A retail chain needs a 1:16 radio-controlled rock crawler on four track pods for its own-brand toy range. Children of eight and over will drive it over stones, roots and dry soil, indoors and out, at 0 to 40 °C. The chain reviews the range every year and drops toys that come back, so a parent must be able to change tracks and battery with one screwdriver. The hubs must also take the wheels that the chain already sells. The car has to look like a finished off-road buggy on the shelf.

The maker is a toy firm with plastics, rubber, sheet-metal, wire and machining shops, painting, printing and an assembly hall. Its suppliers cover castings, sintered parts, textiles, electronics, motors and fasteners.

| Need | Target or limit |
|---|---|
| Volume | 100,000 a year |
| Size at rest, steering straight | 320 long, 220 wide, 165 mm high at most |
| Mass with battery | 750 g at most |
| Battery | the chain's 4.8 V, 0.5 Ah pack, 58 × 51 × 14.5 mm, on leads |
| Play on one charge | 15 min |
| Speed on level ground | 0.35 m/s at least |
| Climb | 30° for 20 s |
| Clearance at rest | 55 mm under the belly, 25 mm under the axles |
| Suspension travel | 18 mm at each axle |
| One track on a 25 mm block | the other three stay on the ground |
| Steering | 18° each way at each front track; returns to centre; straight-ahead adjustable by hand |
| Exchange wheels | 7 mm hexagon, 6 mm deep, central 2.3 mm tapping screw |
| Safety | EN 71-1 and EN 62115; battery cover needs a tool and keeps its screw |

## Design

**What the slope asks of the drive**

At the 750 g limit the car weighs 7.4 N. A 30° slope takes 3.7 N of that, and I allow 1.5 N for the drag of four tracks, an estimate to be tested. The tracks must pull 5.2 N.

A sprocket of 17 teeth moves the belt 17 × 7.6 = 129 mm a turn, an effective radius of 20.6 mm. The axles therefore need 107 N mm between them.

A size 130 motor on 4.8 V stalls at 2.6 N mm behind its driver and runs free at 9,900 rpm. One central motor with shafts to both axles is the first idea. Through 44:1, losing a tenth in each of three stages, it gives 83 N mm and stalls on the slope. Doubling the ratio cures that, but halves the free speed to 0.24 m/s, below the target.

So each axle gets its own motor. Three spur stages, 10:34, 10:34 and 10:38, make 43.9:1. Each axle gives 2.6 × 43.9 × 0.9³ = 83 N mm at stall, and both pull 8.1 N. The slope takes 64% of that at the mass limit. A motor lasts at about a third of its stall torque, so the slope is a short effort. The controller cuts the drive after 30 s above 0.4 A, or 1 s above 0.6 A.

There is no differential. With one, a lifted track would take all the motion. The 3 mm hexagon shaft turns both sides together, and the tracks scrub in bends.

**Keeping four tracks down**

A rigid chassis with one rocking axle would pass the block test, but has no travel. I use two solid axles on links and springs. Each has two lower links of 40.5 mm, one upper link of 42 mm and two shocks with 13 mm of stroke. The shocks lean and stand inboard of the hub, so the hub moves about 20 mm.

With one front track on a 25 mm block, that axle stands at asin(25/159) = 9° to the ground. Body and rear axle share the twist, about 4.5° at each axle. A shock foot 36 mm from the middle then moves 2.8 mm. The shocks rest 3.3 mm short of full extension, so all four tracks should stay down.

The upper link alone holds its axle sideways. Half the weight, 3.7 N, on its 42 mm makes 155 N mm. The two ends of its cross bar at the axle, 15 mm between their middles, take that as about 10 N each. A ball at the tub lets the axle tilt.

**The pod and its belt**

Two rollers under the pod would leave 40 mm of belt unsupported. A third halves that. With the two end rollers this makes five axes, each with a roller on either side of a flat spine. The belt's lugs run between the rollers, which guide it.

Two brackets hang the spine on the sprocket's hub, so the pod rocks freely. Fins on the axle end stop it at 15° either way.

The belt is natural rubber, 33 mm wide, moulded in the outline it runs in. Grooves leave a 0.9 mm hinge between rows, because moulded bends resist being straightened. The end rollers stand 0.7 mm outside the moulded outline and keep it taut.

**Turning, and finding centre again**

Half of 7.4 N rests on the front tracks. With friction of 0.9 and a mean 34 mm from kingpin to lower rollers, skidding them at rest takes about 113 N mm.

A third motor of the same type drives a toothed sector. With only 10:42 and 10:54 it would give 2.6 × 22.7 × 0.9² = 48 N mm, less than the 56 N mm of the centring spring at lock. A third stage of 10:42 brings 95.3:1 and 181 N mm. After the spring, 125 N mm remain at the 20 mm crank, or about 119 at the kingpins.

A servo with position feedback would also give part lock, which the brief doesn't ask for. So I left the feedback out, but the return to centre at a standstill needs it. The motor drives the sector's tail against moulded posts, and the spring is to bring it back as the car rolls. A dial under the axle shifts the spring's centre by an eccentric pin.

At the front, a pinned ball in a slotted cup sits on each kingpin line and carries the drive through the steering angle.

**Tub, battery and body**

The pack sets the tub: 80 × 73 mm, with the circuit board above the bay. The door hooks in at one end. At the other an M2.5 screw runs in brass, and a washer keeps it in the door.

A cage of 3 mm ABS tubes carries 0.7 mm aluminium panels, which give the look of a metal-skinned buggy for little mass. The cockpit, with seats and dummy engine, is one moulding.

**Making 100,000 a year**

This volume carries a mould for every plastic piece:

- ABS for housings, cage and pod frames, which need stiffness and clean faces.
- Acetal for gears, sprockets and hubs, which slide.
- PA6 for links, knuckles and steering rods, which take knocks.
- Polypropylene for bumper and rollers.

Walls are mostly 1.5 mm. The axle housings split through the shaft line, so motor, pins and gears lie down into open halves.

The panels are stamped. Axle shafts are sawn from drawn hexagon bar, shock rods are cold-headed, and springs are wound from wire. Motors, battery, switch, gear pins, screws and connectors are bought.

**Leads that follow the axles**

Each axle's leads hang in a loop long enough for its whole travel. Rubber sleeves with collars take the pull at both ends. Motor plugs have two poles and the switch plug three, so neither fits the other's socket. The battery connector has enough lead to be joined outside the bay.

**Assembly and service**

Each axle is built in its lower shell: motor, first gear, second gear, shaft, lower links, then the upper shell. The steering box is closed as a unit and screwed on top. Switch and board go into the tub first, then retainers trap the lower links' balls there. Leads, upper links, deck, shocks, cage and panels follow. The pods come next, then battery and door.

One screw through the hub cap frees a pod, and the wheel goes on the same hexagon.

**Check against the brief**

- Volume: the processes suit 100,000 a year; not costed.
- Size: met, 290 × 199 × 143 mm at rest of 320 × 220 × 165, and 148 high with the springs out.
- Mass: met by estimate, 660 g of 750; to be weighed.
- Battery: met, the bay takes the pack with 0.5 mm or more to spare.
- Play: met by calculation. Two motors at 0.4 A and 0.1 A for the rest give 0.5/0.9 h, or 33 min against 15.
- Speed: met by calculation. Free speed is 0.49 m/s, and 1.5 N of drag leaves 0.40 against 0.35.
- Climb: torque is enough. Each track pulls about 5.2/4 = 1.3 N, and its belt should hold mesh to about 1.9 N, but only 1.3 N if it is soft, long and slippery at once. So it needs deeper lugs or more stretch before release. That and motor heat over 20 s are to be tested.
- Clearance: met, 62 mm under the switch's slider (limit 55) and 28 mm under the rear axle (limit 25).
- Travel: met, about 20 mm against 18.
- Block: to be tested. Geometry uses 2.8 of 3.3 mm, and the body's lean on its soft springs takes some of the rest, still to be worked out.
- Steering angle: met, about 21° at the inner track and 22° at the outer, against 18°. Reaching it at a standstill takes 113 of 119 N mm, so the gear ratio must rise before release; it is to be tested.
- Return to centre: missed at a standstill, where skidding the tracks takes 113 N mm and the spring has 56 at most; before release, a position sensor, which the model still lacks, must let the motor drive the sector back to the centre that the dial sets. On the move it is to be tested, since the spring must also turn the motor.
- Hand adjustment: met, about 5° each way; that the dial holds against the spring at lock is to be tested.
- Exchange wheels: met at all four hubs, by a 7 mm hexagon 6 mm long and a 2.3 mm screw.
- Battery cover: met, by the M2.5 screw and its washer. The rest of EN 71-1 and EN 62115 is to be tested.
- One screwdriver: hub and door screws must be ordered with one recess size.
- Stones, soil, 0 to 40 °C: not shown. The two open vents under the front motor need a mesh, and belt and battery a test at both temperatures.

These weak spots stay open:

- A jammed track can take a whole axle's torque, 83/20.6 = 4 N. The belt is estimated to hold mesh to about 1.9 N, so it jumps teeth and must be made to hold 4 N.
- The belt's moulded bends may hold it back by up to 0.9 N at moments, an estimate to be tested; thinner hinges would cut it.
- The steering arms lean inboard, so the outer track turns slightly more than the inner and adds scrub. They must lean outboard.
- The cup joint turns unevenly at lock, by up to 8%; the belts' extra load must be worked out.
- The tie rod can bow if the left track jams while steering, and must be thicker than 2.6 mm.
- The cage is cemented, so a broken tube means a new cage; the chain must be asked about that.

design.py (build123d, millimetres) builds the pieces and their assembly, and ends with product, the parts list, where each made piece names the folder of its shop programs. Its other words: bodies: what moves as one, the first standing still; joins: how the copies of a body hold; joints: a tree, each at 0 in the pose drawn; stops: copies that meet at the end of a range; loops: pins that close a linkage; couples: gears, screws, belts and cables; followers: pushed along until they touch; rolls: how it runs on the floor; springs: their two ends; cables: drawn only; order: each copy with the way it comes from, and how far; show: about six seconds of the product at work; along: threaded on before the wire is fixed; yearly: how many are made in a year; spec: the ratings, loads, sizes and flows of such a product; drives: what moves each axis. Part 1 of 4:

FILE: design.py
"""1:16 radio-controlled rock crawler on four track pods. x: to its left, y: aft, z: up."""
from math import acos, asin, atan2, copysign, cos, degrees, hypot, pi, radians, sin, sqrt, tan

from build123d import *


# ---- Mouldings and screws
WALL, DRAFT, FINE, SHUT_OFF = 1.5, 1, 0.6, 3  # wall; draft outside, of ribs, bores and journals, and where a mould's halves shut on each other
PLAY, GRIP, BOND = 0.2, 0.06, 0.06  # on the diameter: clearance of a running fit, interference of a press fit, gap for solvent cement
PILOT, CLEAR, WELL, BOSS = 1.8, 2.6, 4.9, 5  # for 2.3 mm tapping screws: pilot, clearance hole, counterbore, boss
SMALL_PILOT, SMALL_CLEAR, SMALL_WELL, SMALL_BOSS = 1.6, 2.3, 4.2, 4.2  # the same for 2 mm screws
INSIDE_R = 0.7  # where a wall meets its floor
SEAT, PILOT_DEPTH = 2, 6.8  # plastic under a screw's head; depth of a pilot
POST_D, WIDE_HEAD = 4.2, 6.8  # pivot post of shocks and steering, and the washer head that closes it

# ---- Track pod: u along the car, v up, z outboard, from the hub
HUB_HEIGHT, FRONT_TRACK, REAR_TRACK, ROCK = 44, 159, 165, 15
BELT_W, BELT_WEB, TREAD_H, TREAD_T, BELT_ROWS = 33, 2.7, 2.1, 2, 33
BELT_BOW, DIP_W, DIP_DEPTH = (1.4, 1, 0, 1, 1.4), 3.6, 0.5  # its free runs stand out a little; each row of the tread stands in a dip
HINGE_T, HINGE_W, BELT_RIM = 0.9, 3.1, 0.85
LUG_W, LUG_H, LUG_ROOT, LUG_TIP = 6, 3.2, 4.2, 2  # a drive lug inside each row, at the sprocket's pitch of 7.6
ROLLER_D, ROLLER_W, ROLLER_WEB, ROLLER_Z, ROLLER_PITCH, ROLLER_DROP = 19.6, 10.8, 5.4, 3.6, 20.2, 29.4
ROLLER_SPOKES, SPOKE_W, ROLLER_WINDOW = 5, 3, (4.9, 8.25)  # inner and outer radius of the windows between the spokes
END_ROLLER, STRETCH = (38.5, -13), 0.7  # the end rollers stand so far outside the belt's moulded outline, and keep it taut
ROLLERS = [(-END_ROLLER[0], END_ROLLER[1]), (-ROLLER_PITCH, -ROLLER_DROP), (0, -ROLLER_DROP), (ROLLER_PITCH, -ROLLER_DROP), END_ROLLER]
SPROCKET_R, SPROCKET_TIP, SPROCKET_TEETH, SPROCKET_W = 18.5, 19.8, 17, 5.2  # the belt's inner face, and the teeth's tips, which reach into its grooves and drive the rows
SPROCKET_ROOT = SPROCKET_R - LUG_H  # the lugs lie on it
SPROCKET_FLANK = [(SPROCKET_ROOT, 5.7), (16.5, 3.3), (SPROCKET_TIP, 2.6)]  # radius and half angle of a tooth, clear of the lugs as they enter
SPROCKET_HUB, SPROCKET_END, SPROCKET_BORE, SPROCKET_SHOULDER = 11.6, 14.5, 8.4, 10.3
HEX, HEX_DEPTH, JOURNAL = 7, 6, 8.6  # 7 mm wheel hexagon, which the exchange wheels fit too
BRACKET_R, BRACKET_IN, BRACKET_OUT, POD_POST_W = 12, 12.5, 14.3, 7.6
POD_POSTS = [(-23.2, -9.6), (23.2, -9.6)]
SPINE_T, CAP_D, CAP_T, CAP_NOTCHES, CAP_GAP = 3, 19, 1.8, 8, 0.5  # the gap under the cap leaves room for the sprocket's gate
AXLE_END, AXLE_END_D, FIN_HALF, FIN_R = SPROCKET_END + 0.3, 14, 30, 9.6  # the fins limit the pod's rocking

# ---- Gears: 10:34, 10:34, 10:38 to each axle and 10:42, 10:42, 10:54 to the steering, whose first two stages have the fine module
MODULE, FINE_MODULE, SHIFT, BACKLASH = 0.5, 0.4, 0.3, 0.2  # shift and the centres' allowance are in modules
PIN_D, LONG_PIN, SHORT_PIN = 2, 20, 16
PINION_Z, FIRST_Z, SECOND_Z, FINAL_Z, STEERING_Z, SECTOR_Z = 10, (34, 10), (34, 10), 38, 42, 54
ROLLER_PIN = [(0, 0), (PIN_D / 2 - 0.25, 0), (PIN_D / 2, 0.4), (PIN_D / 2, LONG_PIN - 0.4), (PIN_D / 2 - 0.25, LONG_PIN), (0, LONG_PIN)]
FACE, PINION_L, FIRST_L, SECOND_L, FINAL_L = 3, 6, 14.7, 8.9, 11.8
FIRST_WHEEL, SECOND_WHEEL, FINAL_WHEEL = 1.7, 0.3, 4.6  # where each wheel's teeth begin
GATE_PAD = (3.5, 0.6)  # on the second gear: from the axis, and from the hub's end
SHAFT_AF, SHAFT_TIP, FRONT_SHAFT_L, REAR_SHAFT_L, FINAL_HUB = 3, 2.5, 84, 130, 6
MOTOR_D, MOTOR_FLATS, MOTOR_L, MOTOR_CAP, MOTOR_SHAFT_L, MOTOR_TAB = 20.1, 15.1, 25, 5, 9.4, 6.6  # size 130
MOTOR_BOSS, MOTOR_TAIL = 6.1, (9.9, 2.3)  # its front boss, and the rear one with its length
PINION_Z0 = MOTOR_SHAFT_L - PINION_L  # a flat ram presses each pinion on until it meets the shaft's end


def centres(pinion, wheel, module=MODULE):
    return module * ((pinion + wheel) / 2 + BACKLASH)


def polar(r, angle, centre=(0, 0)):
    return centre[0] + r * cos(radians(angle)), centre[1] + r * sin(radians(angle))


# ---- Axles: from the middle of the shaft, y toward the tub
SECOND_Y = centres(SECOND_Z[1], FINAL_Z)
FIRST_Y = SECOND_Y + centres(FIRST_Z[1], SECOND_Z[0])
MOTOR_Y = FIRST_Y - centres(PINION_Z, FIRST_Z[0])
MOTOR_X, FIRST_X, SECOND_X, FIRST_PIN_X, SECOND_PIN_X = 1.5, 4.3, 14.4, 1.6, 12.4
CASE_X, CASE_FRONT, CASE_BACK, CASE_H = 29.5, -12, 26, 11.8
NOSE_X, NOSE_Y = (-13, 22), 34.2
BLISTER_X, BLISTER_Y, BLISTER_R = (12.5, 21), 18, 15
BULGE_R, WAIST_R, TUBE_R, COVER_R = 14.8, 11, 8.2, 18
CASE_SCREWS, TUBE_SCREWS, CHIN_SCREW = [(-19.5, 28.6), (24.3, 28.6)], [(-41, -5), (0, -7.4), (41, -5)], (6.3, -6.5)
LEAD_X, SLEEVE_HOLE, SLEEVE_COLLAR, SLEEVE_L = -24.8, 3.2, 1, 4.5  # the motor's leads leave the case here, in a rubber sleeve
KINGPIN_X, KINGPIN_D, KNUCKLE_D, KNUCKLE_RIM, ARM_Z, STEER = 49.5, 5, 17.4, 3.3, 9, 22.5
CUP_X, CUP_SLEEVE, CUP_D, CV_BALL, CV_PIN = 27, 7, 10.6, 6, 2.4  # pin-and-cup joint
ADAPTER_X, ADAPTER_FLANGE, FLANGE_D = 54, 61, 10
ARM_PIN, EYE_Z, EYE_T, EYE_D = (-3.5, -19), 4.6, 2.6, 9  # from the kingpin; eyes of tie rod and drag link
TIE_X = KINGPIN_X + ARM_PIN[0]
DRAG_SET, DRAG_CRANK = 4, (9, 15)  # how far the drag link is cranked forward, and between which distances from the knuckle's eye
BUMPER_SCREWS, BUMPER_TUBE, BUMPER_Z, BUMPER_POSTS = [(-18, -20), (18, -20)], 4.4, (8, 16), (-25, -8.5, 8.5, 25)
BUMPER_KINK, BUMPER_TIP, BUMPER_KNEE, BUMPER_HEEL, BUMPER_SEAT = (25, -46), (38, -40.5), -25, -15.6, 1.4

# ---- Steering box, in the front axle's frame: (x, z) and planes in y
CRANK_L, CRANK_SWING, MESHES = 20, (-18.8, 20.4), (24, -54, 9)  # its swing gives the same lock both ways; the lines of centres, from the sector to the motor
SECTOR_AT = (-17, EYE_Z + CRANK_L)
GEAR_AT = polar(centres(PINION_Z, SECTOR_Z), MESHES[0], SECTOR_AT)
IDLER_AT = polar(centres(PINION_Z, STEERING_Z, FINE_MODULE), MESHES[1], GEAR_AT)
SERVO_MOTOR_AT = polar(centres(PINION_Z, STEERING_Z, FINE_MODULE), MESHES[2], IDLER_AT)
GEAR_Y, IDLER_Y, SECTOR_Y = (7.4, -1.4), (10.9, 4), (3.8, -1.2)  # back and front of their teeth
GEAR_JOURNAL, JOURNAL_L, JOURNAL_Y = 2.4, 2.3, 12.9  # moulded on the gears; the rear ones end here, in the lid
SECTOR_HALF, SECTOR_SHAFT, SECTOR_HEX, SECTOR_HUB, SECTOR_BOSS, SECTOR_ARBOR = 29, 5.6, 4.4, 4.4, 8.4, 6.4
STOP_AIM, STOP_R, STOP_D, STOP_TAIL = 228, 9, 3, 3.6  # the sector's tail swings between two posts
BOX_X, BOX_Z, HUMP_AT, HUMP_R, DOME_X, DOME_Z = (-29.5, 24.2), (12, 33), (-5, 22), 19.5, (-4, 10.5), 41.8  # a round hump runs into a flat dome
NOSE_SHOULDER, NOSE_CAP, NOSE_BOSS = 32.5, 4, 16.4  # the motor's nose has a round crown between two shoulders, a cap and a round boss
BOX_NOSE, BOX_FRONT, DOME_FRONT, BOX_SPLIT, BOX_BACK, SERVO_MOTOR_Y = -28.5, -11, -5, 6, 13.5, 2
BOX_SCREWS, BOX_BOSS = [(-26.5, 30), (22.3, 35.8)], 6.6
BOX_POST, BOX_POST_H, LID_FEET, LID_FOOT_H = (0.2, -14.6), 22, [(-21.5, 17.5), (19, 17.5)], 15.5
CRANK_Y, CRANK_HUB_END, SERVO_CABLE_AT = (-17.5, -20), -22, (2.4, 37.2)
TRIM_AT, TRIM_DIAL, TRIM_POINTER, TRIM_RECESS, TRIM_SINK, TRIM_TURN = (-10, -6.5), 12, (1.6, 8.5), 11.3, 0.8, 80  # the dial under the axle, in x and y
TRIM_D, TRIM_PIN, TRIM_THROW, TRIM_TOP, CLIP = 4, 2.4, 0.8, 18, (3.2, 7, 0.6)  # its stem ends in an eccentric pin
RING_CORD, RING_SQUEEZE = 1, 0.2  # an O-ring's friction holds it
LEVER_Y, LEVER_T, LEVER_ARM, FORK_PEG, LEVER_SWING = -9.4, 1.4, 8.5, 2.2, 6  # the pin swings the lever that the spring centres on
CENTRING_WIRE, CENTRING_R, CENTRING_TURNS, CENTRING_RISE, CENTRING_Y, CENTRING_AIM = 0.8, 4, 5, 4.5, -6.8, 12
CENTRING_LEG, CENTRING_SPREAD, CENTRING_KNEE = 9.8, 3.8, 1.6  # its legs: their reach, their distance from the middle and the radius of their bends
CENTRING_CROSS = degrees(asin((CENTRING_SPREAD - CENTRING_KNEE) / (CENTRING_R + CENTRING_KNEE)))  # each end of the coil runs so far past the middle
CENTRING_WRAP = 360 * CENTRING_TURNS + 2 * CENTRING_CROSS
CENTRING_PITCH = CENTRING_RISE * 360 / CENTRING_WRAP
SECTOR_LUG, LEVER_LUG = (4.7, 6.3), (7.7, 9.3)  # how far from the axis they stand between its legs

# ---- Suspension
BALL_D, NECK_D, LINK_T, LINK_DEPTH, LOWER_LINK, UPPER_LINK = 6, 3.4, 4.6, 6, 40.5, 42
TOP_BALL_D, TOP_NECK_D, UPPER_T, UPPER_DEPTH = 7, 4.4, 5, 6.5  # the upper link alone holds its axle sideways
TUB_BALL, TUB_TOP_BALL_Y, AXLE_BALL_X, AXLE_BALL_Y = (24, 35.5), 35.5, 32.5, {-1: 27.5, 1: 24}  # -1 front, 1 rear
EAR_H, EAR_SCREW_X, EAR_ROOT = 4.4, 39, {-1: 2, 1: 1.2}  # root: how far a link's ear reaches into the case
BAR_D, BAR_L, BAR_ROOT, BAR_Z, BAR_SCREW = 4, 20, 10, 14.5, (7.5, -5.5)  # the upper link's cross bar, and the link's width there
SHOCK_TOP, SHOCK_FOOT_X, SHOCK_FOOT_Z, SHOCK_FOOT_BACK, SHOCK_POST_L = (30.5, 54.5, 31), 36, 8, 8, 4.6
SHOCK_LONG, SHOCK_TRAVEL, SHOCK_EYE_D, SHOCK_EYE_T = 55.5, 13, 8, 2.8
SHOCK_BODY_L, SHOCK_BARREL, SHOCK_COLLAR, SHOCK_SCREW_Z, TOP_SEAT, FOOT_SEAT = 27.5, 7.6, 11.6, -7.3, 11.5, 6.3
SHOCK_NECK = (4.6, 2.2, -5.2)  # width, thickness and root of the eye's neck
ROD_D, ROD_HEAD, ROD_HEAD_T, ROD_END, ROD_KNURL = 2, 4.2, 1.1, 4.8, 4
HEAVE, ROLL, MID_TRAVEL = {-1: [-11, 26.6], 1: [-26.6, 11]}, 12, 8  # how far the shocks let the upper links swing, and twist from the middle of their travel
BAR_SWING, LINK_SWING, EYE_SWING = {-1: [-12.1, 29.9], 1: [-29.9, 12.1]}, {-1: [-11.1, 27], 1: [-27, 11.1]}, {-1: [-7.6, 19.6], 1: [-19.6, 7.6]}  # cross bars, lower links and shocks follow
SPRING_D, SPRING_WIRE, SPRING_COILS, SPRING_FREE = 10.8, 0.65, 9, 40.5

# ---- Chassis: from the middle of the tub's lower rim
TUB_AT = (0, 1, 69)  # it rides level on four like shocks
TUB_X, TUB_Y, TUB_END_X, TUB_END_Y, TUB_H, BAY_Y, BAY_H = 36.5, 30, 32.5, 40, 17, 27, 11.5
RETAINER_Y, RETAINER_T, RETAINER_SCREWS = 31, 4.4, [(-29.3, 33.6), (-17.3, 36), (17.3, 36), (29.3, 33.6)]
DOOR_X, DOOR_H, DOOR_SCREW, DOOR_TABS, DOOR_GRIP_X = 35.5, 5.8, (-8.5, -33.6), (-10.5, 10.5), 9
PACK, BAY_RIB = (58, 51, 14.5), (14, 15.1)  # four AA cells (IEC KR6) side by side, between ribs
SWITCH, SWITCH_Y, SWITCH_LEVER, SWITCH_TRAVEL, SWITCH_PITCH = (12.7, 6.9, 6.4), 34.7, (3, 3, 2), 4, 4.7
SLIDER, SLIDER_FOOT, SWITCH_ROOM, FLARE_R = (3.2, 4, 6.8), (6.2, 5.8, 2.7), 11.8, 4.6  # the slider's knob, and its foot in the retainer
DOOR_THREAD, DOOR_SCREW_L, INSERT, KEEPER = 2.5, 8, (3.5, 4), (5, 0.5)  # the door's screw runs in brass, and a washer keeps it in the door
PLUG, PLUG_GRIP, PLUG_AT = (4.8, 6, 6.5), 7, (31.45, 0, -0.2)  # the pack's connector lies beside it, on leads that let both come out
TAIL_WINDOW, TAIL_CLAMP, SWITCH_WINDOW_X, SWITCH_WINDOW_Y = (31.1, -6), (26.5, 20), (-13.7, -8.7), (29.1, 37.3)  # the plugs of pack and switch pass here
BOARD, BOARD_Z, BOARD_SCREWS, BOARD_RESTS = (48, 46, 1.6), 17, [(12, -19.5), (-12, 19.5)], [(-21, -19.5), (21.5, 10)]
LEAD_D, SUPPLY_LEAD_D, SUPPLY_PITCH = 1, 1.2, 4.2  # 26 and 24 AWG leads, and where the pack's are soldered into the board
PADS = {"battery": (11.5, 17.4), "aerial": (-17.5, 3)}
SOCKET, SOCKET_PITCH, SOCKET_ROW, SOCKET_DEPTH, SOCKET_GRIP = (5.9, 6.25, 4.8), 2, 16.6, 5, 2.4  # JST PH, side entry
BOARD_SOCKETS = {"front": (20, -1), "rear": (20, 1), "steering": (-9, -1), "switch": (-5, 1)}  # x, and the edge of the board
POLES = {"front": 2, "rear": 2, "steering": 2, "switch": 3}  # the switch uses the outer two of three, so that no motor's plug fits its socket
NOTCHES = {"front": (-13.5, -1), "steering": (-8.2, -1), "rear": (11.5, 1)}  # x and end of the tub at which leads come in
SLEEVE_Y, SLEEVE_Z = TUB_END_Y - WALL - 0.3, TUB_H - SLEEVE_HOLE / 2
DECK_SCREWS = [(x, y) for x in (-31.6, 31.6) for y in (-21, 21)]
DECK_H, TOWER_X, TOWER_Y, TOWER_H, TOWER_LIP = 27, 23.5, 59, 35, 25
FRONT_COCKPIT_SCREWS, REAR_COCKPIT_SCREWS = [(-14, -32), (14, -32)], [(-14, 50), (14, 50)]

# ---- Body, in the tub's frame: (y, z) unless named otherwise
CAGE_X, CAGE_TUBE, CAGE_STRUT, KNOB_D, KNOB_IN, PEG_D, PEG_L, PEG_FLOAT = 40.6, 3, 2.5, 4.2, 2.2, 2, 2.5, 0.25
SILL, BELT_LINE, ROOF_LINE, TAIL_CREASE, NOSE_CREASE = 2.8, 41, 65, 46, -39.5
TUMBLE, TAIL_TURN, NOSE_TURN = 18, 12, 10.5  # the cage leans in above the belt line, at the tail and at the nose
A_TOP, B_TOP, A_FOOT, B_FOOT, DOOR_DIP = (-20.5, ROOF_LINE), (28, ROOF_LINE), (NOSE_CREASE, BELT_LINE), (16, BELT_LINE), (-11, 27.5)
NOSE_TOP, NOSE_LOW, NOSE_ROOT = (-85, 38.4), (-82, 33.5), (NOSE_CREASE, 26)
C_KINK, C_BRACE, TAIL_TOP, TAIL_END, BRACE_FOOT = (TAIL_CREASE, 61), (77, 53.3), (87, 50.8), (92, BELT_LINE), (55, BELT_LINE)
SCREEN_BARS, TAIL_POST_X = (21, 5), 22  # x of the windscreen bars at foot and top
SHEET = 0.7
PANEL_X, ROOF_Z, BONNET_Z = 42.3, 67.2, 43.2  # inner faces
FRAME_SCREWS, SKIN_SCREWS, TAIL_SCREW = [(-33.5, TUB_H), (33.5, TUB_H)], [(-36.5, 37), (41, 39.5)], (87, 39.5)
FRAME_SEAT = PANEL_X - 1.3  # the deck's bosses end here, inside the cage's cups
ROOF_X, ROOF_Y, VISOR_L, VISOR_TIP, VISOR_ANGLE, BEND_R = 32.5, (-21.3, 30), 10, 1.2, 35, 2
ROOF_SCREWS = [(x, y) for x in (-29, 29) for y in (-16.2, 24.2)]
BONNET_SCREWS = [(-35, -46.5), (35, -46.5), (-26, -85), (26, -85)]
BONNET_REAR, BONNET_FRONT, BONNET_SKIRT, BULGE_H = (41, -42), (31, -91), 2.2, 1.8
COCKPIT_X, FLOOR_Z, DASH_Y, DASH_Z, REAR_DECK_Y, REAR_DECK_Z, SEAT_X = 36.5, 30, (-37.6, -26), 39.5, (19, 86), 43, 17
# A bucket seat's back: height, half width, front, rear, and how far the bolsters stand forward; the pad in it: height, half width, front
SEAT_BACK = [(DECK_H, 13.8, 5.6, 22, 4.3), (33, 13.4, 8.8, 21.6, 4.2), (38, 13, 11.5, 21.2, 3.9), (43, 12.6, 13.5, 20.8, 3.4), (48, 12, 14.6, 20.3, 2.8), (52.5, 11.3, 15.1, 19.8, 2.1), (55, 10.4, 15.4, 19.4, 1.5), (56.4, 8.8, 15.9, 18.8, 0.9)]
SEAT_PADS = [[(30.5, 7.3, 5.6), (34, 7.1, 7.6), (37.5, 7, 9.5), (40, 6.8, 10.8), (41.4, 6.2, 12.2)], [(39.5, 6.5, 11.4), (43.5, 6.3, 12), (47.2, 6.1, 12.6), (50.4, 5.9, 13.1), (52.6, 5.6, 13.7), (53.9, 5.2, 14.4), (54.7, 4.6, 15.1)]]
HEAD_REST = [(52, 6.3, 13.6, 19.2), (55, 6.1, 13.8, 19), (58, 5.9, 14, 18.8), (60.4, 5.6, 14.2, 18.6), (62.2, 5.2, 14.5, 18.3), (63.3, 4.6, 14.9, 17.9), (63.9, 3.9, 15.3, 17.5)]  # height, half width, front, rear
CUSHION = [(14, 12.2, 31.4, 33.4), (5, 12.4, 31.4, 33.6), (-4, 12.4, 31.7, 34.2), (-10, 12.1, 32, 34.2), (-14, 11.5, 31.8, 33.2), (-16.2, 10.7, 30.6, 31.3), (-17, 10, 29, 29.4)]  # y, half width, height of its middle and its bolsters
CONSOLE = (4.8, -19, 38.2, 7)  # between the seats: half width, front, height at the tub's middle, and slope
ENGINE, COVER_X, VALVE_COVER_R, BOTTLE_X, BOTTLE_R, PIPE_D = (8.5, 27, 56, 46.4), 12.5, 3.8, 25, 3.4, 2.6  # dummy engine: half width, front, rear and top of its block
SKIRT_LINE = [(38, DECK_H), (46, 36)]  # the cockpit's skirt rises over the rear shocks
WHEEL_AT, WHEEL_RAKE, WHEEL_D, COLUMN_L, COLUMN_HOLE, COLUMN_DEPTH = (SEAT_X, -26.2, 40.5), 35, 18, 7, 2.3, 3
SPARE_AT, SPARE_R, SPARE_LOW, SPARE_HIGH, SPARE_LUGS, SPARE_RIBS, SPARE_SPOKES = (0, 76.5, 62), 24.5, 9, 12, 20, 72, 7

# ---- Where the links put the axles
TUB = Location(TUB_AT)
FRONT, REAR = ENDS = (-1, 1)
CORNERS = [(1, FRONT), (-1, FRONT), (1, REAR), (-1, REAR)]


def spot(place, *point):
    return (place * Location(point)).position


def tub_ball(side, end):
    return spot(TUB, side * TUB_BALL[0], end * TUB_BALL[1], 0)


def top_ball(end):
    return spot(TUB, 0, end * TUB_TOP_BALL_Y, TUB_H)


def reach(length, *across):
    return sqrt(length**2 - sum(a * a for a in across))


AXLE_Y = {e: tub_ball(1, e).Y + e * (AXLE_BALL_Y[e] + reach(LOWER_LINK, AXLE_BALL_X - TUB_BALL[0], tub_ball(1, e).Z - HUB_HEIGHT)) for e in ENDS}
BAR_Y = {e: e * (AXLE_Y[e] - top_ball(e).Y) - reach(UPPER_LINK, top_ball(e).Z - HUB_HEIGHT - BAR_Z) for e in ENDS}
AXLE = {e: Location((0, AXLE_Y[e], HUB_HEIGHT)) for e in ENDS}


def on_axle(end, x, y, z):
    return spot(AXLE[end], x, -end * y, z)


def axle_ball(side, end):
    return on_axle(end, side * AXLE_BALL_X, AXLE_BALL_Y[end], 0)


def shock_top(side, end):
    return spot(TUB, side * SHOCK_TOP[0], end * SHOCK_TOP[1], SHOCK_TOP[2])


def shock_foot(side, end):
    return on_axle(end, side * SHOCK_FOOT_X, AXLE_BALL_Y[end] - SHOCK_FOOT_BACK, SHOCK_FOOT_Z)


SHOCK_L = (shock_top(1, FRONT) - shock_foot(1, FRONT)).length
SPRING_L = SHOCK_L - TOP_SEAT - FOOT_SEAT

# ---- Features that many mouldings share
CUT = Mode.SUBTRACT
ALONG_X = Plane.YZ  # sketch (y, z), height x
ALONG_Y = Plane.XZ  # sketch (x, z), height -y


def outline(points, radius=0):
    """A polygon through (u, v) or (u, v, corner radius)."""
    with BuildSketch(mode=Mode.PRIVATE) as sketch:
        Polygon(*[p[:2] for p in points], align=None)
        radii = [p[2] if len(p) > 2 else radius for p in points]
        for r in set(radii) - {0}:
            corners = [Vector(p[:2]) for p, q in zip(points, radii) if q == r]
            fillet([v for v in sketch.vertices() if any((Vector(v) - c).length < 1e-5 for c in corners)], r)
    return sketch.face()


def oblong(u0, u1, v0, v1):
    return [(u0, v0), (u1, v0), (u1, v1), (u0, v1)]


def both_sides(half):
    """The whole of an outline that is symmetric about its v axis."""
    return half + [(-p[0], *p[1:]) for p in reversed(half) if p[0]]


def hexagon(flats):
    return [polar(flats / sqrt(3), 60 * k) for k in range(6)]


def slab(shape, z0, z1, radius=0, draft=DRAFT, edge=0, on=Plane.XY, mode=Mode.ADD):
    """Extrudes an outline from z0 to z1. It narrows on the way by the draft, and its far edge may be rounded."""
    face = shape if isinstance(shape, Face) else outline(shape, radius)
    way = Vector(0, 0, z1 - z0)
    solid = Solid.extrude(face.translate((0, 0, z0)), way)
    if draft:
        solid = solid.draft([f for f in solid.faces() if abs(f.normal_at().Z) < 0.5], Plane((0, 0, z0), z_dir=way), draft)
    if edge:
        solid = solid.fillet(edge, solid.faces().sort_by(Axis((0, 0, 0), way))[-1].edges())
    add(on.location * solid, mode=mode)


def turned(profile, on=Plane.XY, arc=360, radius=0, mode=Mode.ADD):
    """Revolves a profile of (r, height)."""
    add(on.location * Solid.revolve(Plane.XZ.location * outline(profile, radius), arc, Axis.Z), mode=mode)


def post(d, z0, z1, at=((0, 0),), draft=FINE, lead=0, on=Plane.XY, mode=Mode.ADD):
    """Round bosses or bores, d across at z0, that narrow toward z1 and may end in a lead-in."""
    tip = d / 2 - abs(z1 - z0) * tan(radians(draft))
    end = [(tip, z1 - lead * (1 if z1 > z0 else -1)), (tip - lead, z1)] if lead else [(tip, z1)]
    with Locations(*[on.from_local_coords(p) - on.origin for p in at]):
        turned([(0, z0), (d / 2, z0), *end, (0, z1)], on, mode=mode)


def hole(d, z0, z1, at=((0, 0),), draft=0, on=Plane.XY):
    post(d, z0, z1, at, draft, on=on, mode=CUT)


def pilot(d, z0, z1, at=((0, 0),), on=Plane.XY):
    """A tapping screw's hole, entered at z0."""
    hole(d + 0.06, z0, z1, at, FINE, on)


def mouth(d, z, way, on=Plane.XY, lead=0.4):
    """The lead-in of a bore that starts at z and runs along way."""
    turned([(0, z), (d / 2 + lead, z), (d / 2 - lead, z + 2 * lead * way), (0, z + 2 * lead * way)], on, mode=CUT)


def rod(a, b, d, mode=Mode.ADD):
    a, b = Vector(a), Vector(b)
    add(Solid.make_cylinder(d / 2, (b - a).length, Plane(a, z_dir=b - a)), mode=mode)


def slot(a, b, width):
    """A slot with round ends about the points a and b."""
    a, b = Vector(a), Vector(b)
    with BuildSketch(mode=Mode.PRIVATE) as sketch:
        SlotCenterPoint((a + b) / 2, b, width)
    return sketch.face()


def half_round(side, y=0):
    """The plane whose half turn lies above (1) or below (-1) an axle's split."""
    return Plane((0, y, 0), x_dir=(0, side, 0), z_dir=(1, 0, 0))


def fin(x0, x1, start, arc):
    """A sector on the end of an axle, which limits the pod's rocking."""
    lean = copysign(0.15, x1 - x0)
    turned([(AXLE_END_D / 2 - 1, x0), (FIN_R, x0 + lean), (FIN_R, x1 - lean), (AXLE_END_D / 2 - 1, x1)], Plane((0, 0, 0), x_dir=(0, *polar(1, start)), z_dir=(1, 0, 0)), arc)


def ball_seat(at, heading, z0, z1, d=BALL_D, neck=NECK_D):
    """A link ball's seat in a split, with the flared notch that its neck swings in."""
    with Locations(Location(at, (0, 0, heading - 90))):
        Sphere((d + PLAY) / 2, rotation=(0, 90, 0), mode=CUT)
        slab(both_sides([(neck / 2, -0.6), (neck / 2 + 1.5, 6.5)]), z0, z1, draft=FINE, mode=CUT)


def shock_post(wall_x, eye, side):
    """A shoulder and post for a shock's eye, standing out of a side wall."""
    x, y, z = eye
    near, far = x - SHOCK_POST_L / 2, x + SHOCK_POST_L / 2
    axis = Plane((0, y, z), z_dir=(side, 0, 0))
    turned([(0, wall_x - 0.8), (3, wall_x - 0.8), (2.8, near), (POST_D / 2, near), (POST_D / 2 - 0.05, far), (0, far)], axis)
    pilot(PILOT, far, wall_x - 0.3, on=axis)


SPLAY = degrees(asin((AXLE_BALL_X - TUB_BALL[0]) / 32))  # of the lower links, seen from above


# ---- Track pod
def belt_line(offset):
    """The belt's way round sprocket and rollers as it is moulded, offset from its inner face; it starts on top of the sprocket."""
    u, v = END_ROLLER[0] - STRETCH, END_ROLLER[1]
    wheels = [((0, 0), SPROCKET_R), *[(at, ROLLER_D / 2) for at in ((-u, v), ROLLERS[1], ROLLERS[3], (u, v))], ((0, 0), SPROCKET_R)]
    leave, meet, bows = [90], [], []
    for (a, ra), (b, rb), bow in zip(wheels, wheels[1:], BELT_BOW):
        span, heading = hypot(b[0] - a[0], b[1] - a[1]), degrees(atan2(b[1] - a[1], b[0] - a[0]))
        r = span**2 / (8 * bow) + (ra + rb) / 2 if bow else 1e7  # a run is an arc that holds both wheels
        start = (heading + degrees(acos(((r - ra) ** 2 + span**2 - (r - rb) ** 2) / (2 * (r - ra) * span))) + 90) % 360 + 90
        turn = degrees(2 * asin(sqrt((span**2 - (ra - rb) ** 2) / (4 * (r - ra) * (r - rb)))))
        meet.append(start)
        leave.append(start + turn)
        bows.append(bow and polar(r + offset, start + turn / 2, polar(ra - r, start, a)))
    arcs = [Edge.make_three_point_arc(*[polar(r + offset, t, centre) for t in (start, (start + end) / 2, end)]) for (centre, r), start, end in zip(wheels, leave, [*meet, 450])]
    runs = [Edge.make_three_point_arc(a @ 1, bow, b @ 0) if bow else Edge.make_line(a @ 1, b @ 0) for a, b, bow in zip(arcs, arcs[1:], bows)]
    return Wire([edge for pair in zip(arcs, runs) for edge in pair] + arcs[-1:])


def tread_bar(length, nubs):
    """A serrated bar: x along the belt, y out of it, z across it."""
    pitch = length / nubs
    crest = [(length / 2 - pitch * (k + f), h) for k in range(nubs) for f, h in ((0, 1.1), (0.28, TREAD_H), (0.72, TREAD_H))]
    with BuildPart(mode=Mode.PRIVATE) as bar:
        slab([(length / 2, -0.8), *crest, (-length / 2, 1.1), (-length / 2, -0.8)], -TREAD_T / 2, TREAD_T / 2, draft=0, on=Plane.ZY)
    return bar.part.solid()


def make_belt():
    long, short, stud = tread_bar(11, 5), tread_bar(6.6, 3), tread_bar(4.4, 2)
    rows = [[(long, 0, 0), (short, 12.8, 25), (short, -12.8, -25)], [(long, 8, 0), (long, -8, 0)], [(short, 6.5, 0), (short, -6.5, 0), (stud, 14, 0), (stud, -14, 0)]]
    skin, web = HINGE_T / 2, BELT_WEB - HINGE_T / 2  # outside and inside of the line that it bends about
    middle = belt_line(web)
    treads, hinges = ([Plane(middle @ ((k + shift) / BELT_ROWS), x_dir=-(middle % ((k + shift) / BELT_ROWS)), z_dir=(0, 0, 1)).location for k in range(BELT_ROWS)] for shift in (0, 0.5))
    with BuildPart() as belt:
        slab(Face(belt_line(BELT_WEB)), -BELT_W / 2, BELT_W / 2, draft=0)
        slab(Face(belt_line(0)), -BELT_W / 2, BELT_W / 2, draft=0, mode=CUT)
        with Locations(*hinges):
            slab(both_sides([(HINGE_W / 2 - 0.1, -skin - 0.05), (HINGE_W / 2 + 0.1, -web - 0.5)]), BELT_RIM - BELT_W / 2, BELT_W / 2 - BELT_RIM, draft=0, mode=CUT)
        with Locations(*treads):
            slab(both_sides([(DIP_W / 2 - 0.3, skin - DIP_DEPTH), (DIP_W / 2 + 0.3, skin + DIP_DEPTH)]), BELT_RIM - BELT_W / 2, BELT_W / 2 - BELT_RIM, draft=0, mode=CUT)
            slab(both_sides([(LUG_TIP / 2, -web - LUG_H), (LUG_ROOT / 2, -web), (LUG_ROOT / 2, 1 - web)]), -LUG_W / 2, LUG_W / 2, draft=0)
        add([place * Location((0, skin, z), (0, slant, 0)) * bar for k, place in enumerate(treads) for bar, z, slant in rows[k % len(rows)]])
    return belt.part


def make_sprocket():
    step, hub, floor = 360 / SPROCKET_TEETH, SPROCKET_HUB / 2, HEX_DEPTH - SPROCKET_END
    teeth = [polar(r, 90 + (k + 0.5) * step + way * turn) for k in range(SPROCKET_TEETH) for way in (-1, 1) for r, turn in SPROCKET_FLANK[::-way]]
    with BuildPart() as sprocket:
        slab(teeth, -SPROCKET_W / 2, SPROCKET_W / 2, draft=0)
        for way, end in ((-1, SPROCKET_END), (1, SPROCKET_END - CAP_GAP)):
            hole(2 * (SPROCKET_ROOT - WALL), way * SPROCKET_W / 2, way * 0.9, draft=3)
            turned([(0, 0), (hub + 0.9, 0), (hub + 0.7, way * SPROCKET_SHOULDER), (hub, way * SPROCKET_SHOULDER), (hub - 0.04, way * (end - 0.4)), (hub - 0.4, way * end), (0, way * end)])
        slab(hexagon(HEX + PLAY), -SPROCKET_END, floor, draft=FINE, mode=CUT)
        mouth(HEX + 0.4, -SPROCKET_END, 1)
        hole(SPROCKET_BORE, SPROCKET_END, floor + WALL, draft=FINE)
        hole(CLEAR, floor, floor + WALL)
    return sprocket.part


def make_hub_cap():
    foot = HEX_DEPTH + WALL - 2 * SPROCKET_END
    with BuildPart() as cap:
        post(CAP_D, 0, CAP_T, draft=3, lead=0.3)
        with PolarLocations(CAP_D / 2, CAP_NOTCHES, 180 / CAP_NOTCHES):
            slab(oblong(-2.6, 1, -1.3, 1.3), CAP_T, 0, draft=3, mode=CUT)
        hole(10.6, CAP_T, CAP_T - 0.7, draft=5)
        slab(hexagon(7.2), CAP_T - 0.7, CAP_T + 0.6, radius=1.2, draft=3)
        post(SPROCKET_BORE - PLAY, 0, foot, lead=0.4)  # the hub screw clamps this spigot with the sprocket
        hole(WELL + 0.4, CAP_T + 1.2, foot + WALL, draft=FINE)
        hole(CLEAR, foot, foot + WALL)
    return cap.part


def make_roller():
    r, web, (inner, outer) = ROLLER_D / 2, ROLLER_WEB, ROLLER_WINDOW
    with BuildSketch(mode=Mode.PRIVATE) as windows:
        Circle(outer)
        Circle(inner, mode=CUT)
        with PolarLocations(r / 2, ROLLER_SPOKES, -90):
            Rectangle(r, SPOKE_W, mode=CUT)
        fillet(windows.vertices(), 0.8)
    with BuildPart() as roller:
        turned([(0, 0), (2.4, 0), (2.5, web), (r - 1.4, web), (r - 1.25, 0), (r - 0.06, 0), (r, web), (r - 0.06, ROLLER_W), (r - 1.15, ROLLER_W), (r - 1.35, web + 1.4),
                (4.6, web + 1.4), (4, web + 2.8), (2.4, web + 2.8), (2.3, ROLLER_W - 0.3), (2, ROLLER_W), (0, ROLLER_W)])
        for window in windows.faces():
            slab(window, web, web + 1.5, draft=-SHUT_OFF, mode=CUT)
        hole(PIN_D - GRIP, 0, LONG_PIN / 2 - ROLLER_Z)  # the pin bottoms here and so sets the end play
        mouth(PIN_D, 0, 1, lead=0.3)
    return roller.part


def make_roller_pin():
    """Knurled at both ends, where the rollers sit."""
    with BuildPart() as pin:
        turned(ROLLER_PIN)
    return pin.part


def make_spine():
    end = END_ROLLER[0] + 3.5
    shape = both_sides([(9, -21), (18.5, -15), (19.2, -5.4), (27.2, -5.4), (end, -9.5), (end, -16.5), (30, -19), (24.2, -33)])
    with BuildPart() as spine:
        slab(shape, -SPINE_T / 2, SPINE_T / 2, radius=2, draft=0)
        for way in (-1, 1):
            post(5.4, way * SPINE_T / 2, way * (ROLLER_Z - 0.3), ROLLERS, draft=2)
            hole(PIN_D + PLAY, 0, way * ROLLER_Z, ROLLERS, draft=-FINE)
        hole(BOSS + 0.1, -SPINE_T / 2, SPINE_T / 2, POD_POSTS)
    return spine.part


def bracket_body():
    """Ring, arms and posts of both pod brackets; z runs away from the spine."""
    (u, v), half = POD_POSTS[1], POD_POST_W / 2
    slab(both_sides([(6, -7), (u - half - 0.5, v - half - 0.5), (u + half + 0.5, v - half - 0.5), (u + half + 0.5, v + half + 0.5), (u - half, v + half + 0.5), (8, 4)]), BRACKET_IN, BRACKET_OUT, radius=0.6)
    post(2 * BRACKET_R, BRACKET_IN, BRACKET_OUT, draft=DRAFT)
    post(SPROCKET_HUB + 2 * WALL, BRACKET_IN, SPROCKET_SHOULDER + 0.3, draft=2)
    with Locations(*POD_POSTS):
        slab(oblong(-half, half, -half, half), BRACKET_IN, SPINE_T / 2, radius=1, draft=FINE)
    post(BOSS, SPINE_T / 2, 0.1, POD_POSTS, lead=0.3)
    hole(SPROCKET_HUB + PLAY + 0.1, SPROCKET_SHOULDER, BRACKET_OUT, draft=FINE)


def make_outer_bracket():
    with BuildPart() as bracket:
        bracket_body()
        with Locations(*POD_POSTS):
            slab(oblong(-2.6, 2.6, -2.6, 2.6), BRACKET_OUT, PILOT_DEPTH + 1.2, radius=0.5, mode=CUT)
        pilot(PILOT, 0, PILOT_DEPTH, POD_POSTS)
        turned([(BRACKET_R - 1.6, BRACKET_OUT), (BRACKET_R - 1.7, BRACKET_OUT - 0.5), (BRACKET_R - 2.7, BRACKET_OUT - 0.5), (BRACKET_R - 2.8, BRACKET_OUT)], mode=CUT)
    return bracket.part


def make_inner_bracket():
    top, inner, stop = BRACKET_OUT + 4, AXLE_END_D / 2 + 0.4, FIN_HALF + ROCK
    with BuildPart() as bracket:
        bracket_body()
        turned([(BRACKET_R - 0.3, BRACKET_OUT), (BRACKET_R - 0.4, top), (BRACKET_R - 1.7, top), (BRACKET_R - 1.8, BRACKET_OUT)])
        with PolarLocations(0, 2, stop):  # the axle's fins meet these blocks
            turned([(inner, BRACKET_OUT), (inner + 0.05, top - 1), (BRACKET_R - 1.2, top - 1), (BRACKET_R - 1.2, BRACKET_OUT)], arc=180 - 2 * stop)
        with PolarLocations(0, 2, stop + 12):
            turned([(inner + 1.25, BRACKET_OUT + 0.2), (inner + 1.2, top), (BRACKET_R - 1.9, top), (BRACKET_R - 1.95, BRACKET_OUT + 0.2)], arc=180 - 2 * (stop + 12), mode=CUT)
        hole(WELL + 0.3, BRACKET_OUT, SPINE_T / 2 + WALL, POD_POSTS, draft=FINE)
        hole(CLEAR, 0, SPINE_T / 2 + WALL, POD_POSTS)
    return bracket.part


# ---- Gears and shafts
def tooth_edges(teeth, shift, which, module=MODULE):
    """Involute teeth, as arcs, about the angles 360 k / teeth. A wheel's long tips keep the mesh when the bores' play is taken up."""
    pitch = module * teeth / 2
    base, tip, root = pitch * cos(radians(20)), pitch + module * ((1 if shift > 0 else 1.1) + shift), pitch - module * (1.25 - shift)

    def half(r):
        pressure = acos(min(base / r, 1))
        return degrees((pi / 2 + 2 * shift * tan(radians(20))) / teeth + tan(radians(20)) - radians(20) - tan(pressure) + pressure)

    low = max(base, root)
    radii, edges = (low, 0.6 * low + 0.4 * tip, tip), []
    for k in which:
        up, down = ([polar(r, k * 360 / teeth + way * half(r)) for r in radii] for way in (-1, 1))
        feet = [polar(root, k * 360 / teeth + way * half(low)) for way in (-1, 1)]
        tooth = [Edge.make_three_point_arc(*up), Edge.make_line(up[2], down[2]), Edge.make_three_point_arc(*down[::-1])]
        if low > root:
            tooth = [Edge.make_line(feet[0], up[0]), *tooth, Edge.make_line(down[0], feet[1])]
        edges += [Edge.make_line(edges[-1] @ 1, feet[0]), *tooth] if edges else tooth
    return edges


def gear(teeth, z0, z1, module=MODULE):
    """A wheel has a tooth on its x axis, a pinion a gap."""
    small = teeth < 17
    edges = tooth_edges(teeth, SHIFT if small else -SHIFT, [k + 0.5 * small for k in range(teeth)], module)
    slab(Face(Wire([*edges, Edge.make_line(edges[-1] @ 1, edges[0] @ 0)])), z0, z1, draft=0)


def dish(teeth, hub, z, depth, module=MODULE):
    """Cores a wheel's face between hub and rim."""
    rim = module * teeth / 2 - 2.2
    turned([(hub, z), (hub + 0.2, z + depth), (rim - 0.2, z + depth), (rim, z)], mode=CUT)


def hex_seat(depth, fit=-GRIP):
    """Takes the shaft over the last 8 mm of its depth."""
    hole(SHAFT_AF + 0.8, 0, depth - 8, draft=FINE)
    slab(hexagon(SHAFT_AF + fit), depth - 8, depth, draft=0, mode=CUT)
    mouth(SHAFT_AF - 0.1, depth - 8.01, 1, lead=0.35)


def motor_pinion(module):
    with BuildPart() as pinion:
        gear(PINION_Z, 0, PINION_L, module)
        hole(PIN_D - GRIP, 0, PINION_L)
        mouth(PIN_D - GRIP, 0, 1, lead=0.3)
    return pinion.part


def make_pinion():
    return motor_pinion(MODULE)


def make_steering_pinion():
    return motor_pinion(FINE_MODULE)


def make_first_gear():
    with BuildPart() as part:
        gear(FIRST_Z[0], FIRST_WHEEL, FIRST_WHEEL + FACE)
        post(4.8, FIRST_WHEEL, 0, lead=0.4)
        post(6.8, FIRST_WHEEL + FACE, FIRST_L - 5.5)
        gear(FIRST_Z[1], FIRST_L - 5.5, FIRST_L)
        dish(FIRST_Z[0], 2.8, FIRST_WHEEL, 1.2)
        hole(PIN_D + 0.15, 0, FIRST_L)
    return part.part


def make_second_gear():
    with BuildPart() as part:
        gear(SECOND_Z[0], SECOND_WHEEL, SECOND_WHEEL + FACE)
        post(4.8, SECOND_WHEEL, 0, draft=40)
        gear(SECOND_Z[1], SECOND_WHEEL + FACE, SECOND_L)
        dish(SECOND_Z[0], 2.8, SECOND_WHEEL, 1.2)
        post(1.8, SECOND_WHEEL + 1.3, GATE_PAD[1], [(GATE_PAD[0], 0)])  # takes the gate, sunk below the thrust face
        hole(PIN_D + 0.15, 0, SECOND_L)
    return part.part


def journal_gear(back, front, module):
    """A fine wheel and a pinion between two journals; z runs forward from the wheel's back."""
    with BuildPart() as part:
        gear(STEERING_Z, 0, FACE, FINE_MODULE)
        gear(PINION_Z, FACE, back - front, module)
        post(GEAR_JOURNAL, 0, back - JOURNAL_Y, draft=0.5, lead=0.3)
        post(GEAR_JOURNAL, back - front, back - front + JOURNAL_L, draft=0.5, lead=0.3)
        dish(STEERING_Z, 2.3, 0, 1.4, FINE_MODULE)
    return part.part


def make_steering_idler():
    return journal_gear(*IDLER_Y, FINE_MODULE)


def make_steering_gear():
    return journal_gear(*GEAR_Y, MODULE)

def make_final_gear():
    """It slides on the hexagon, and the shells' thrust ribs place it; its journal stops short of the joint cup, which leaves room for the gate's stub."""
    with BuildPart() as part:
        gear(FINAL_Z, FINAL_WHEEL, SECOND_L - 0.3)
        post(FINAL_HUB - 0.4, FINAL_WHEEL, 0, lead=0.2)
        post(FINAL_HUB + 1.6, SECOND_L - 0.3, SECOND_L)
        post(FINAL_HUB, SECOND_L, FINAL_L, lead=0.3)
        dish(FINAL_Z, 3.9, FINAL_WHEEL, 1.1)
        dish(FINAL_Z, 4, SECOND_L - 0.3, -1.1)
        hex_seat(FINAL_L, 0.1)
    return part.part


def axle_shaft(length):
    with BuildPart() as shaft:
        slab(hexagon(SHAFT_AF), -length / 2, length / 2, draft=0)
        for way in (-1, 1):
            turned([(SHAFT_TIP / 2, way * length / 2), (SHAFT_TIP / 2 + 1, way * length / 2), (SHAFT_TIP / 2 + 1, way * (length / 2 - 1))], mode=CUT)
    return shaft.part


def make_front_shaft():
    return axle_shaft(FRONT_SHAFT_L)


def make_rear_shaft():
    return axle_shaft(REAR_SHAFT_L)


def wheel_hexagon(z, depth):
    slab(hexagon(HEX), z, z + HEX_DEPTH, draft=FINE)
    turned([(HEX / 2 - 0.2, z + HEX_DEPTH), (HEX, z + HEX_DEPTH), (HEX, z + HEX_DEPTH - HEX / 2)], mode=CUT)
    pilot(PILOT, z + HEX_DEPTH, z + HEX_DEPTH - depth)


def make_hub_adapter():
    flange, end = ADAPTER_FLANGE - ADAPTER_X, REAR_TRACK / 2 - SPROCKET_END - ADAPTER_X
    with BuildPart() as adapter:
        post(7, flange - WALL, 0)
        post(FLANGE_D, flange, flange - WALL)
        post(JOURNAL, flange, end)
        wheel_hexagon(end, PILOT_DEPTH + 1)
        hex_seat(REAR_SHAFT_L / 2 - ADAPTER_X)
    return adapter.part


def make_joint_cup():
    centre = KINGPIN_X - CUP_X
    with BuildPart() as cup:
        turned([(0, 0), (CUP_SLEEVE / 2, 0), (CUP_SLEEVE / 2 + 0.16, centre - 7), (CUP_D / 2 - 0.45, centre - 5), (CUP_D / 2, centre + 3), (0, centre + 3)])
        hole(CV_BALL + 0.4, centre + 3, centre - 3.4, draft=FINE)
        mouth(CV_BALL + 0.4, centre + 3, -1)
        slab(oblong(-CUP_D, CUP_D, -CV_PIN / 2 - 0.2, CV_PIN / 2 + 0.2), centre + 3, centre - 3.4, draft=FINE, mode=CUT)
        hex_seat(FRONT_SHAFT_L / 2 - CUP_X)
        hole(2.2, FRONT_SHAFT_L / 2 - CUP_X, centre)
    return cup.part


STUB_FLANGE, STUB_END = 7.4, FRONT_TRACK / 2 - SPROCKET_END - KINGPIN_X


def make_stub_axle():
    with BuildPart() as stub:
        Sphere(CV_BALL / 2, rotation=(0, 0, 45))
        rod((-CUP_D / 2, 0, 0), (CUP_D / 2, 0, 0), CV_PIN)
        turned([(0, 0), (1.8, 0), (1.8, STUB_FLANGE - 1.8), (5.1, STUB_FLANGE - 1.3), (5.1, STUB_FLANGE - 0.05), (JOURNAL / 2, STUB_FLANGE), (JOURNAL / 2, STUB_END), (0, STUB_END)])
        wheel_hexagon(STUB_END, STUB_END + HEX_DEPTH - STUB_FLANGE - 0.6)
        for way in (-1, 1):  # coring
            hole(2, way * CV_BALL / 2, way * 0.9, draft=3, on=ALONG_Y)
    return stub.part


# ---- Axle shells; side is 1 for the upper one, -1 for the lower
def case_plan(front, inset=0):
    x, back, r = CASE_X - inset, CASE_BACK - inset, 3.2 - inset
    left, right, nose = NOSE_X[0] + inset, NOSE_X[1] - inset, NOSE_Y - inset
    return [(-x, front, r), (x, front, r), (x, back, r), (right, back, 1 + inset), (right, nose, r), (left, nose, r), (left, back, 1 + inset), (-x, back, r)]


def blister(inset=0):
    (x0, x1), r = BLISTER_X, BLISTER_R - inset
    turned([(0, x0 + inset), (r, x0 + inset + 0.3, 1), (r, x1 - inset - 0.3, 1), (0, x1 - inset)], half_round(-1, BLISTER_Y), 180)


def gear_ribs(side, front):
    """Ribs that stand in a shell's room and carry motor, pins and final gear."""
    end = MOTOR_X - MOTOR_L
    for rib in [(end - 1.3, end - 0.1, front, MOTOR_Y + 7), (-16.6, -15.4, front, NOSE_Y), (MOTOR_X + 0.1, FIRST_X - 0.2, front, NOSE_Y), (FIRST_PIN_X - 1, FIRST_X - 0.2, FIRST_Y - 2.5, NOSE_Y),
                (SECOND_PIN_X - 1, SECOND_X - 0.2, front, SECOND_Y + 5.5), (FIRST_X + FIRST_L + 0.4, FIRST_PIN_X + LONG_PIN + 1, FIRST_Y - 3.5, NOSE_Y),
                (SECOND_X + SECOND_L + 0.2, SECOND_X + FINAL_L, front, SECOND_Y + 4)]:
        slab(oblong(*rib), 0, side * COVER_R, draft=-0.5, mode=CUT)
    slab(oblong(end, MOTOR_X, MOTOR_Y - MOTOR_FLATS / 2 - 0.12, MOTOR_Y + MOTOR_FLATS / 2 + 0.12), 0, side * (MOTOR_D / 2 + 0.08), draft=0.5)
    slab(oblong(end - 2, end + 1, MOTOR_Y - MOTOR_TAIL[0] / 2 - 0.3, MOTOR_Y + MOTOR_TAIL[0] / 2 + 0.3), 0, side * (MOTOR_D / 2 + 0.08), draft=0.5)
    slab(oblong(end - 0.5, MOTOR_X + 0.6, MOTOR_Y - MOTOR_FLATS / 2 - 0.7, MOTOR_Y + MOTOR_FLATS / 2 + 0.7), 0, side * 1.2, draft=30)  # lead-in


def case_fittings(side, end):
    """Ears for the link balls, screw bosses and seats, and on the upper shell the shock posts and the cross bar's cradle."""
    y = AXLE_BALL_Y[end]
    screws = [*CASE_SCREWS, (-EAR_SCREW_X, y), (EAR_SCREW_X, y)]
    for way in (-1, 1):
        slab(oblong(way * (CASE_X - EAR_ROOT[end]), way * 37, y - 4.4, y + 4), 0, side * EAR_H, radius=0.8)
    post(7.2, 0, side * (PILOT_DEPTH + 1 if side > 0 else EAR_H + 0.6), screws, draft=DRAFT, lead=0.4)
    for way in (-1, 1):
        ball_seat((way * AXLE_BALL_X, y, 0), 90 + way * SPLAY, side * (EAR_H + 0.1), 0)
    if side > 0:
        pilot(PILOT, 0, PILOT_DEPTH, screws)
        hole(4.4, 0, 1.1, CASE_SCREWS, draft=3)
        for way in (-1, 1):
            shock_post(CASE_X, (SHOCK_FOOT_X, y - SHOCK_FOOT_BACK, SHOCK_FOOT_Z), way)
            slab(oblong(way * (BAR_ROOT / 2 + 0.3), way * (BAR_L / 2 + 1.6), BAR_Y[end] + BAR_SCREW[1] - 2.6, BAR_Y[end] + 3.6), CASE_H - 0.5, BAR_Z, radius=1)
        hole(BAR_D + PLAY, -BAR_L / 2 - 0.1, BAR_L / 2 + 0.1, [(BAR_Y[end], BAR_Z)], on=ALONG_X)
        pilot(SMALL_PILOT, BAR_Z, CASE_H - WALL - 0.3, [(way * BAR_SCREW[0], BAR_Y[end] + BAR_SCREW[1]) for way in (-1, 1)])
    else:
        post(4.3, 0, 1, CASE_SCREWS, draft=3, lead=0.3)  # spigots set the shells to each other
        hole(CLEAR, 1, -SEAT, screws)
        hole(WELL, -EAR_H - 0.6, -SEAT, screws, draft=DRAFT)
        with Locations((-4, 17.5, -CASE_H)):  # keyhole boss for the packing tie
            post(11.2, 0.5, -1, draft=8)
            hole(4.6, -1, 0, draft=5)
            slab(oblong(-1.2, 1.2, 0, -end * 6), -1, -0.05, draft=5, mode=CUT)
    for x, y, length in ((FIRST_PIN_X, FIRST_Y, LONG_PIN), (SECOND_PIN_X, SECOND_Y, SHORT_PIN)):  # seats of the gear pins, with their lead-in
        hole(PIN_D + 0.05, x - 0.1, x + length + 0.1, [(y, 0)], on=ALONG_X)
        slab(oblong(x - 0.4, x + length + 0.4, y - PIN_D / 2 - 0.35, y + PIN_D / 2 + 0.35), 0, side * 0.7, draft=45, mode=CUT)
    hole(MOTOR_BOSS + 0.1, MOTOR_X - 0.5, FIRST_X, [(MOTOR_Y, 0)], on=ALONG_X)
    hole(SHAFT_AF + 1.4, -CASE_X + 3, SECOND_X + 1, on=ALONG_X)
    hole(FINAL_HUB + PLAY, SECOND_X + SECOND_L - 0.5, SECOND_X + FINAL_L + 0.5, on=ALONG_X)
    hole(SLEEVE_HOLE, 3 - CASE_BACK, -CASE_BACK - 0.5, [(LEAD_X, 0)], on=ALONG_Y)


def rear_barrels(side, inset=0):
    """Tubes and ribbed bulges of the rear axle."""
    end = REAR_TRACK / 2 - AXLE_END if not inset else ADAPTER_FLANGE + 0.5
    half = [(WAIST_R, 3.2 + inset), (BULGE_R - 1.5, 4 + inset), (BULGE_R, 7 + inset / 2), (BULGE_R, 26 - inset / 2), (11.5, 30.2 - inset / 2), (TUBE_R, 38.5), (TUBE_R, 46), (AXLE_END_D / 2 + 0.5, 54.5), (AXLE_END_D / 2, 54.8), (AXLE_END_D / 2, end - 0.15)]
    half = [(r - inset, x) for r, x in half] + [(0, end)]
    turned([(r, -x) for r, x in reversed(half)] + half, half_round(side), 180)
    for way in (-1, 1):
        cover = [(0, 6.8 + inset), (BULGE_R - 1 - inset / 2, 7.4 + inset), (COVER_R - inset, 11.5 + inset / 2), (COVER_R - inset, 22 - inset / 2), (BULGE_R - 1 - inset / 2, 26.2 - inset), (0, 26.6 - inset)]
        turned([(r, way * x) for r, x in cover], Plane((0, 0, 0), x_dir=(0, -1, 0), z_dir=(-side, 0, 0)), 46 - 5 * inset)


def rear_shell(side):
    with BuildPart() as shell:
        slab(case_plan(-2), 0, side * CASE_H, edge=2)
        rear_barrels(side)
        for way in (-1, 1):
            turned([(BULGE_R - 0.5, way * 15.6), (BULGE_R + 0.8, way * 15.8), (BULGE_R + 0.8, way * 17.8), (BULGE_R - 0.5, way * 18)], half_round(side), 180)
            for x in (12.6, 20.9):
                turned([(COVER_R - 0.5, way * x - 0.7), (COVER_R + 0.5, way * x - 0.5), (COVER_R + 0.5, way * x + 0.5), (COVER_R - 0.5, way * x + 0.7)], Plane((0, 0, 0), x_dir=(0, -1, 0), z_dir=(-side, 0, 0)), 44)
        tip = REAR_TRACK / 2 - AXLE_END - 0.2
        for way in (-1, 1):
            for start in ((0, 180 - FIN_HALF) if side > 0 else (180, -FIN_HALF)):
                fin(way * (tip - 3.3), way * tip, start, FIN_HALF)
        if side < 0:
            blister()
        else:
            for way in (-1, 1):  # dummy brackets on the bulges, and ribs between them
                slab(oblong(way * 12.4, way * 21.2, -3.6, 5.6), BULGE_R - 2, BULGE_R + 1.2, radius=1.2, draft=10)
                post(3.6, BULGE_R + 1.2, BULGE_R + 1.9, [(way * 16.8, 1.5)], draft=10, lead=0.2)
            for x in (-2.4, 0, 2.4):
                slab(oblong(x - 0.55, x + 0.55, -4.2, 5), WAIST_R - WALL, CASE_H + 1, draft=2)
        with BuildPart(mode=CUT):
            slab(case_plan(-0.5, WALL), 0, side * (CASE_H - WALL), edge=0.6)
            rear_barrels(side, WALL)
            if side < 0:
                blister(WALL)
            gear_ribs(side, -COVER_R)
            post(5.9, 0, side * WAIST_R, TUBE_SCREWS, draft=-FINE, mode=CUT)
        hole(JOURNAL + PLAY, -REAR_TRACK / 2, -ADAPTER_FLANGE + 1, on=ALONG_X)
        hole(JOURNAL + PLAY, REAR_TRACK / 2, ADAPTER_FLANGE - 1, on=ALONG_X)
        if side > 0:
            pilot(SMALL_PILOT, 0, 4.8, TUBE_SCREWS)
        else:
            hole(SMALL_CLEAR, 0, -SEAT, TUBE_SCREWS)
            hole(SMALL_WELL - 0.1, -SEAT, -WAIST_R - 1, TUBE_SCREWS, draft=-FINE)
        case_fittings(side, REAR)
        mirror(about=Plane.XZ, mode=Mode.REPLACE)
    return shell.part


def make_rear_upper_shell():
    return rear_shell(1)


def make_rear_lower_shell():
    return rear_shell(-1)


def kingpin_arm(way, grow=0):
    return [(way * (CASE_X - 1.3), -10 - grow), (way * 36, -10 - grow, 2), (way * (KINGPIN_X + 4.8 + grow), -3.4 - grow, 4), (way * (KINGPIN_X + 4.8 + grow), 3.4 + grow, 4), (way * (CASE_X - 1.3), 11 + grow)]


def trim_seat(side):
    """The bore of the trim knob's stem; below, the seat of its O-ring and the half-round recess whose ends stop its pointer."""
    floor = TRIM_SINK - CASE_H
    if side > 0:
        hole(TRIM_D + 0.1, CASE_H, CASE_H - 3, draft=-0.5)
        mouth(TRIM_D + 0.15, CASE_H - 3, 1)
    else:
        hole(TRIM_D + 0.1, floor, 0, draft=-0.5)
        hole(TRIM_D + 2 * (RING_CORD - RING_SQUEEZE), floor, floor + 1.5 * RING_CORD)
        hole(TRIM_DIAL + 0.5, -CASE_H, floor, draft=3)
        flank = [polar(r, TRIM_TURN - 90, polar(TRIM_POINTER[0] / 2 + 0.02, TRIM_TURN)) for r in (0, 2 * TRIM_RECESS)]
        with BuildPart(mode=Mode.PRIVATE) as recess:
            post(2 * TRIM_RECESS, -CASE_H, floor, draft=3)
            slab(both_sides([*flank, (flank[1][0], -2 * TRIM_RECESS)]), -CASE_H, floor, draft=0, mode=Mode.INTERSECT)
        add(recess.part, mode=CUT)
        slab(oblong(-0.6, 0.6, TRIM_DIAL / 2 + 0.9, TRIM_DIAL / 2 + 3.2), -CASE_H, 0.4 - CASE_H, draft=10, mode=CUT)  # marks straight ahead
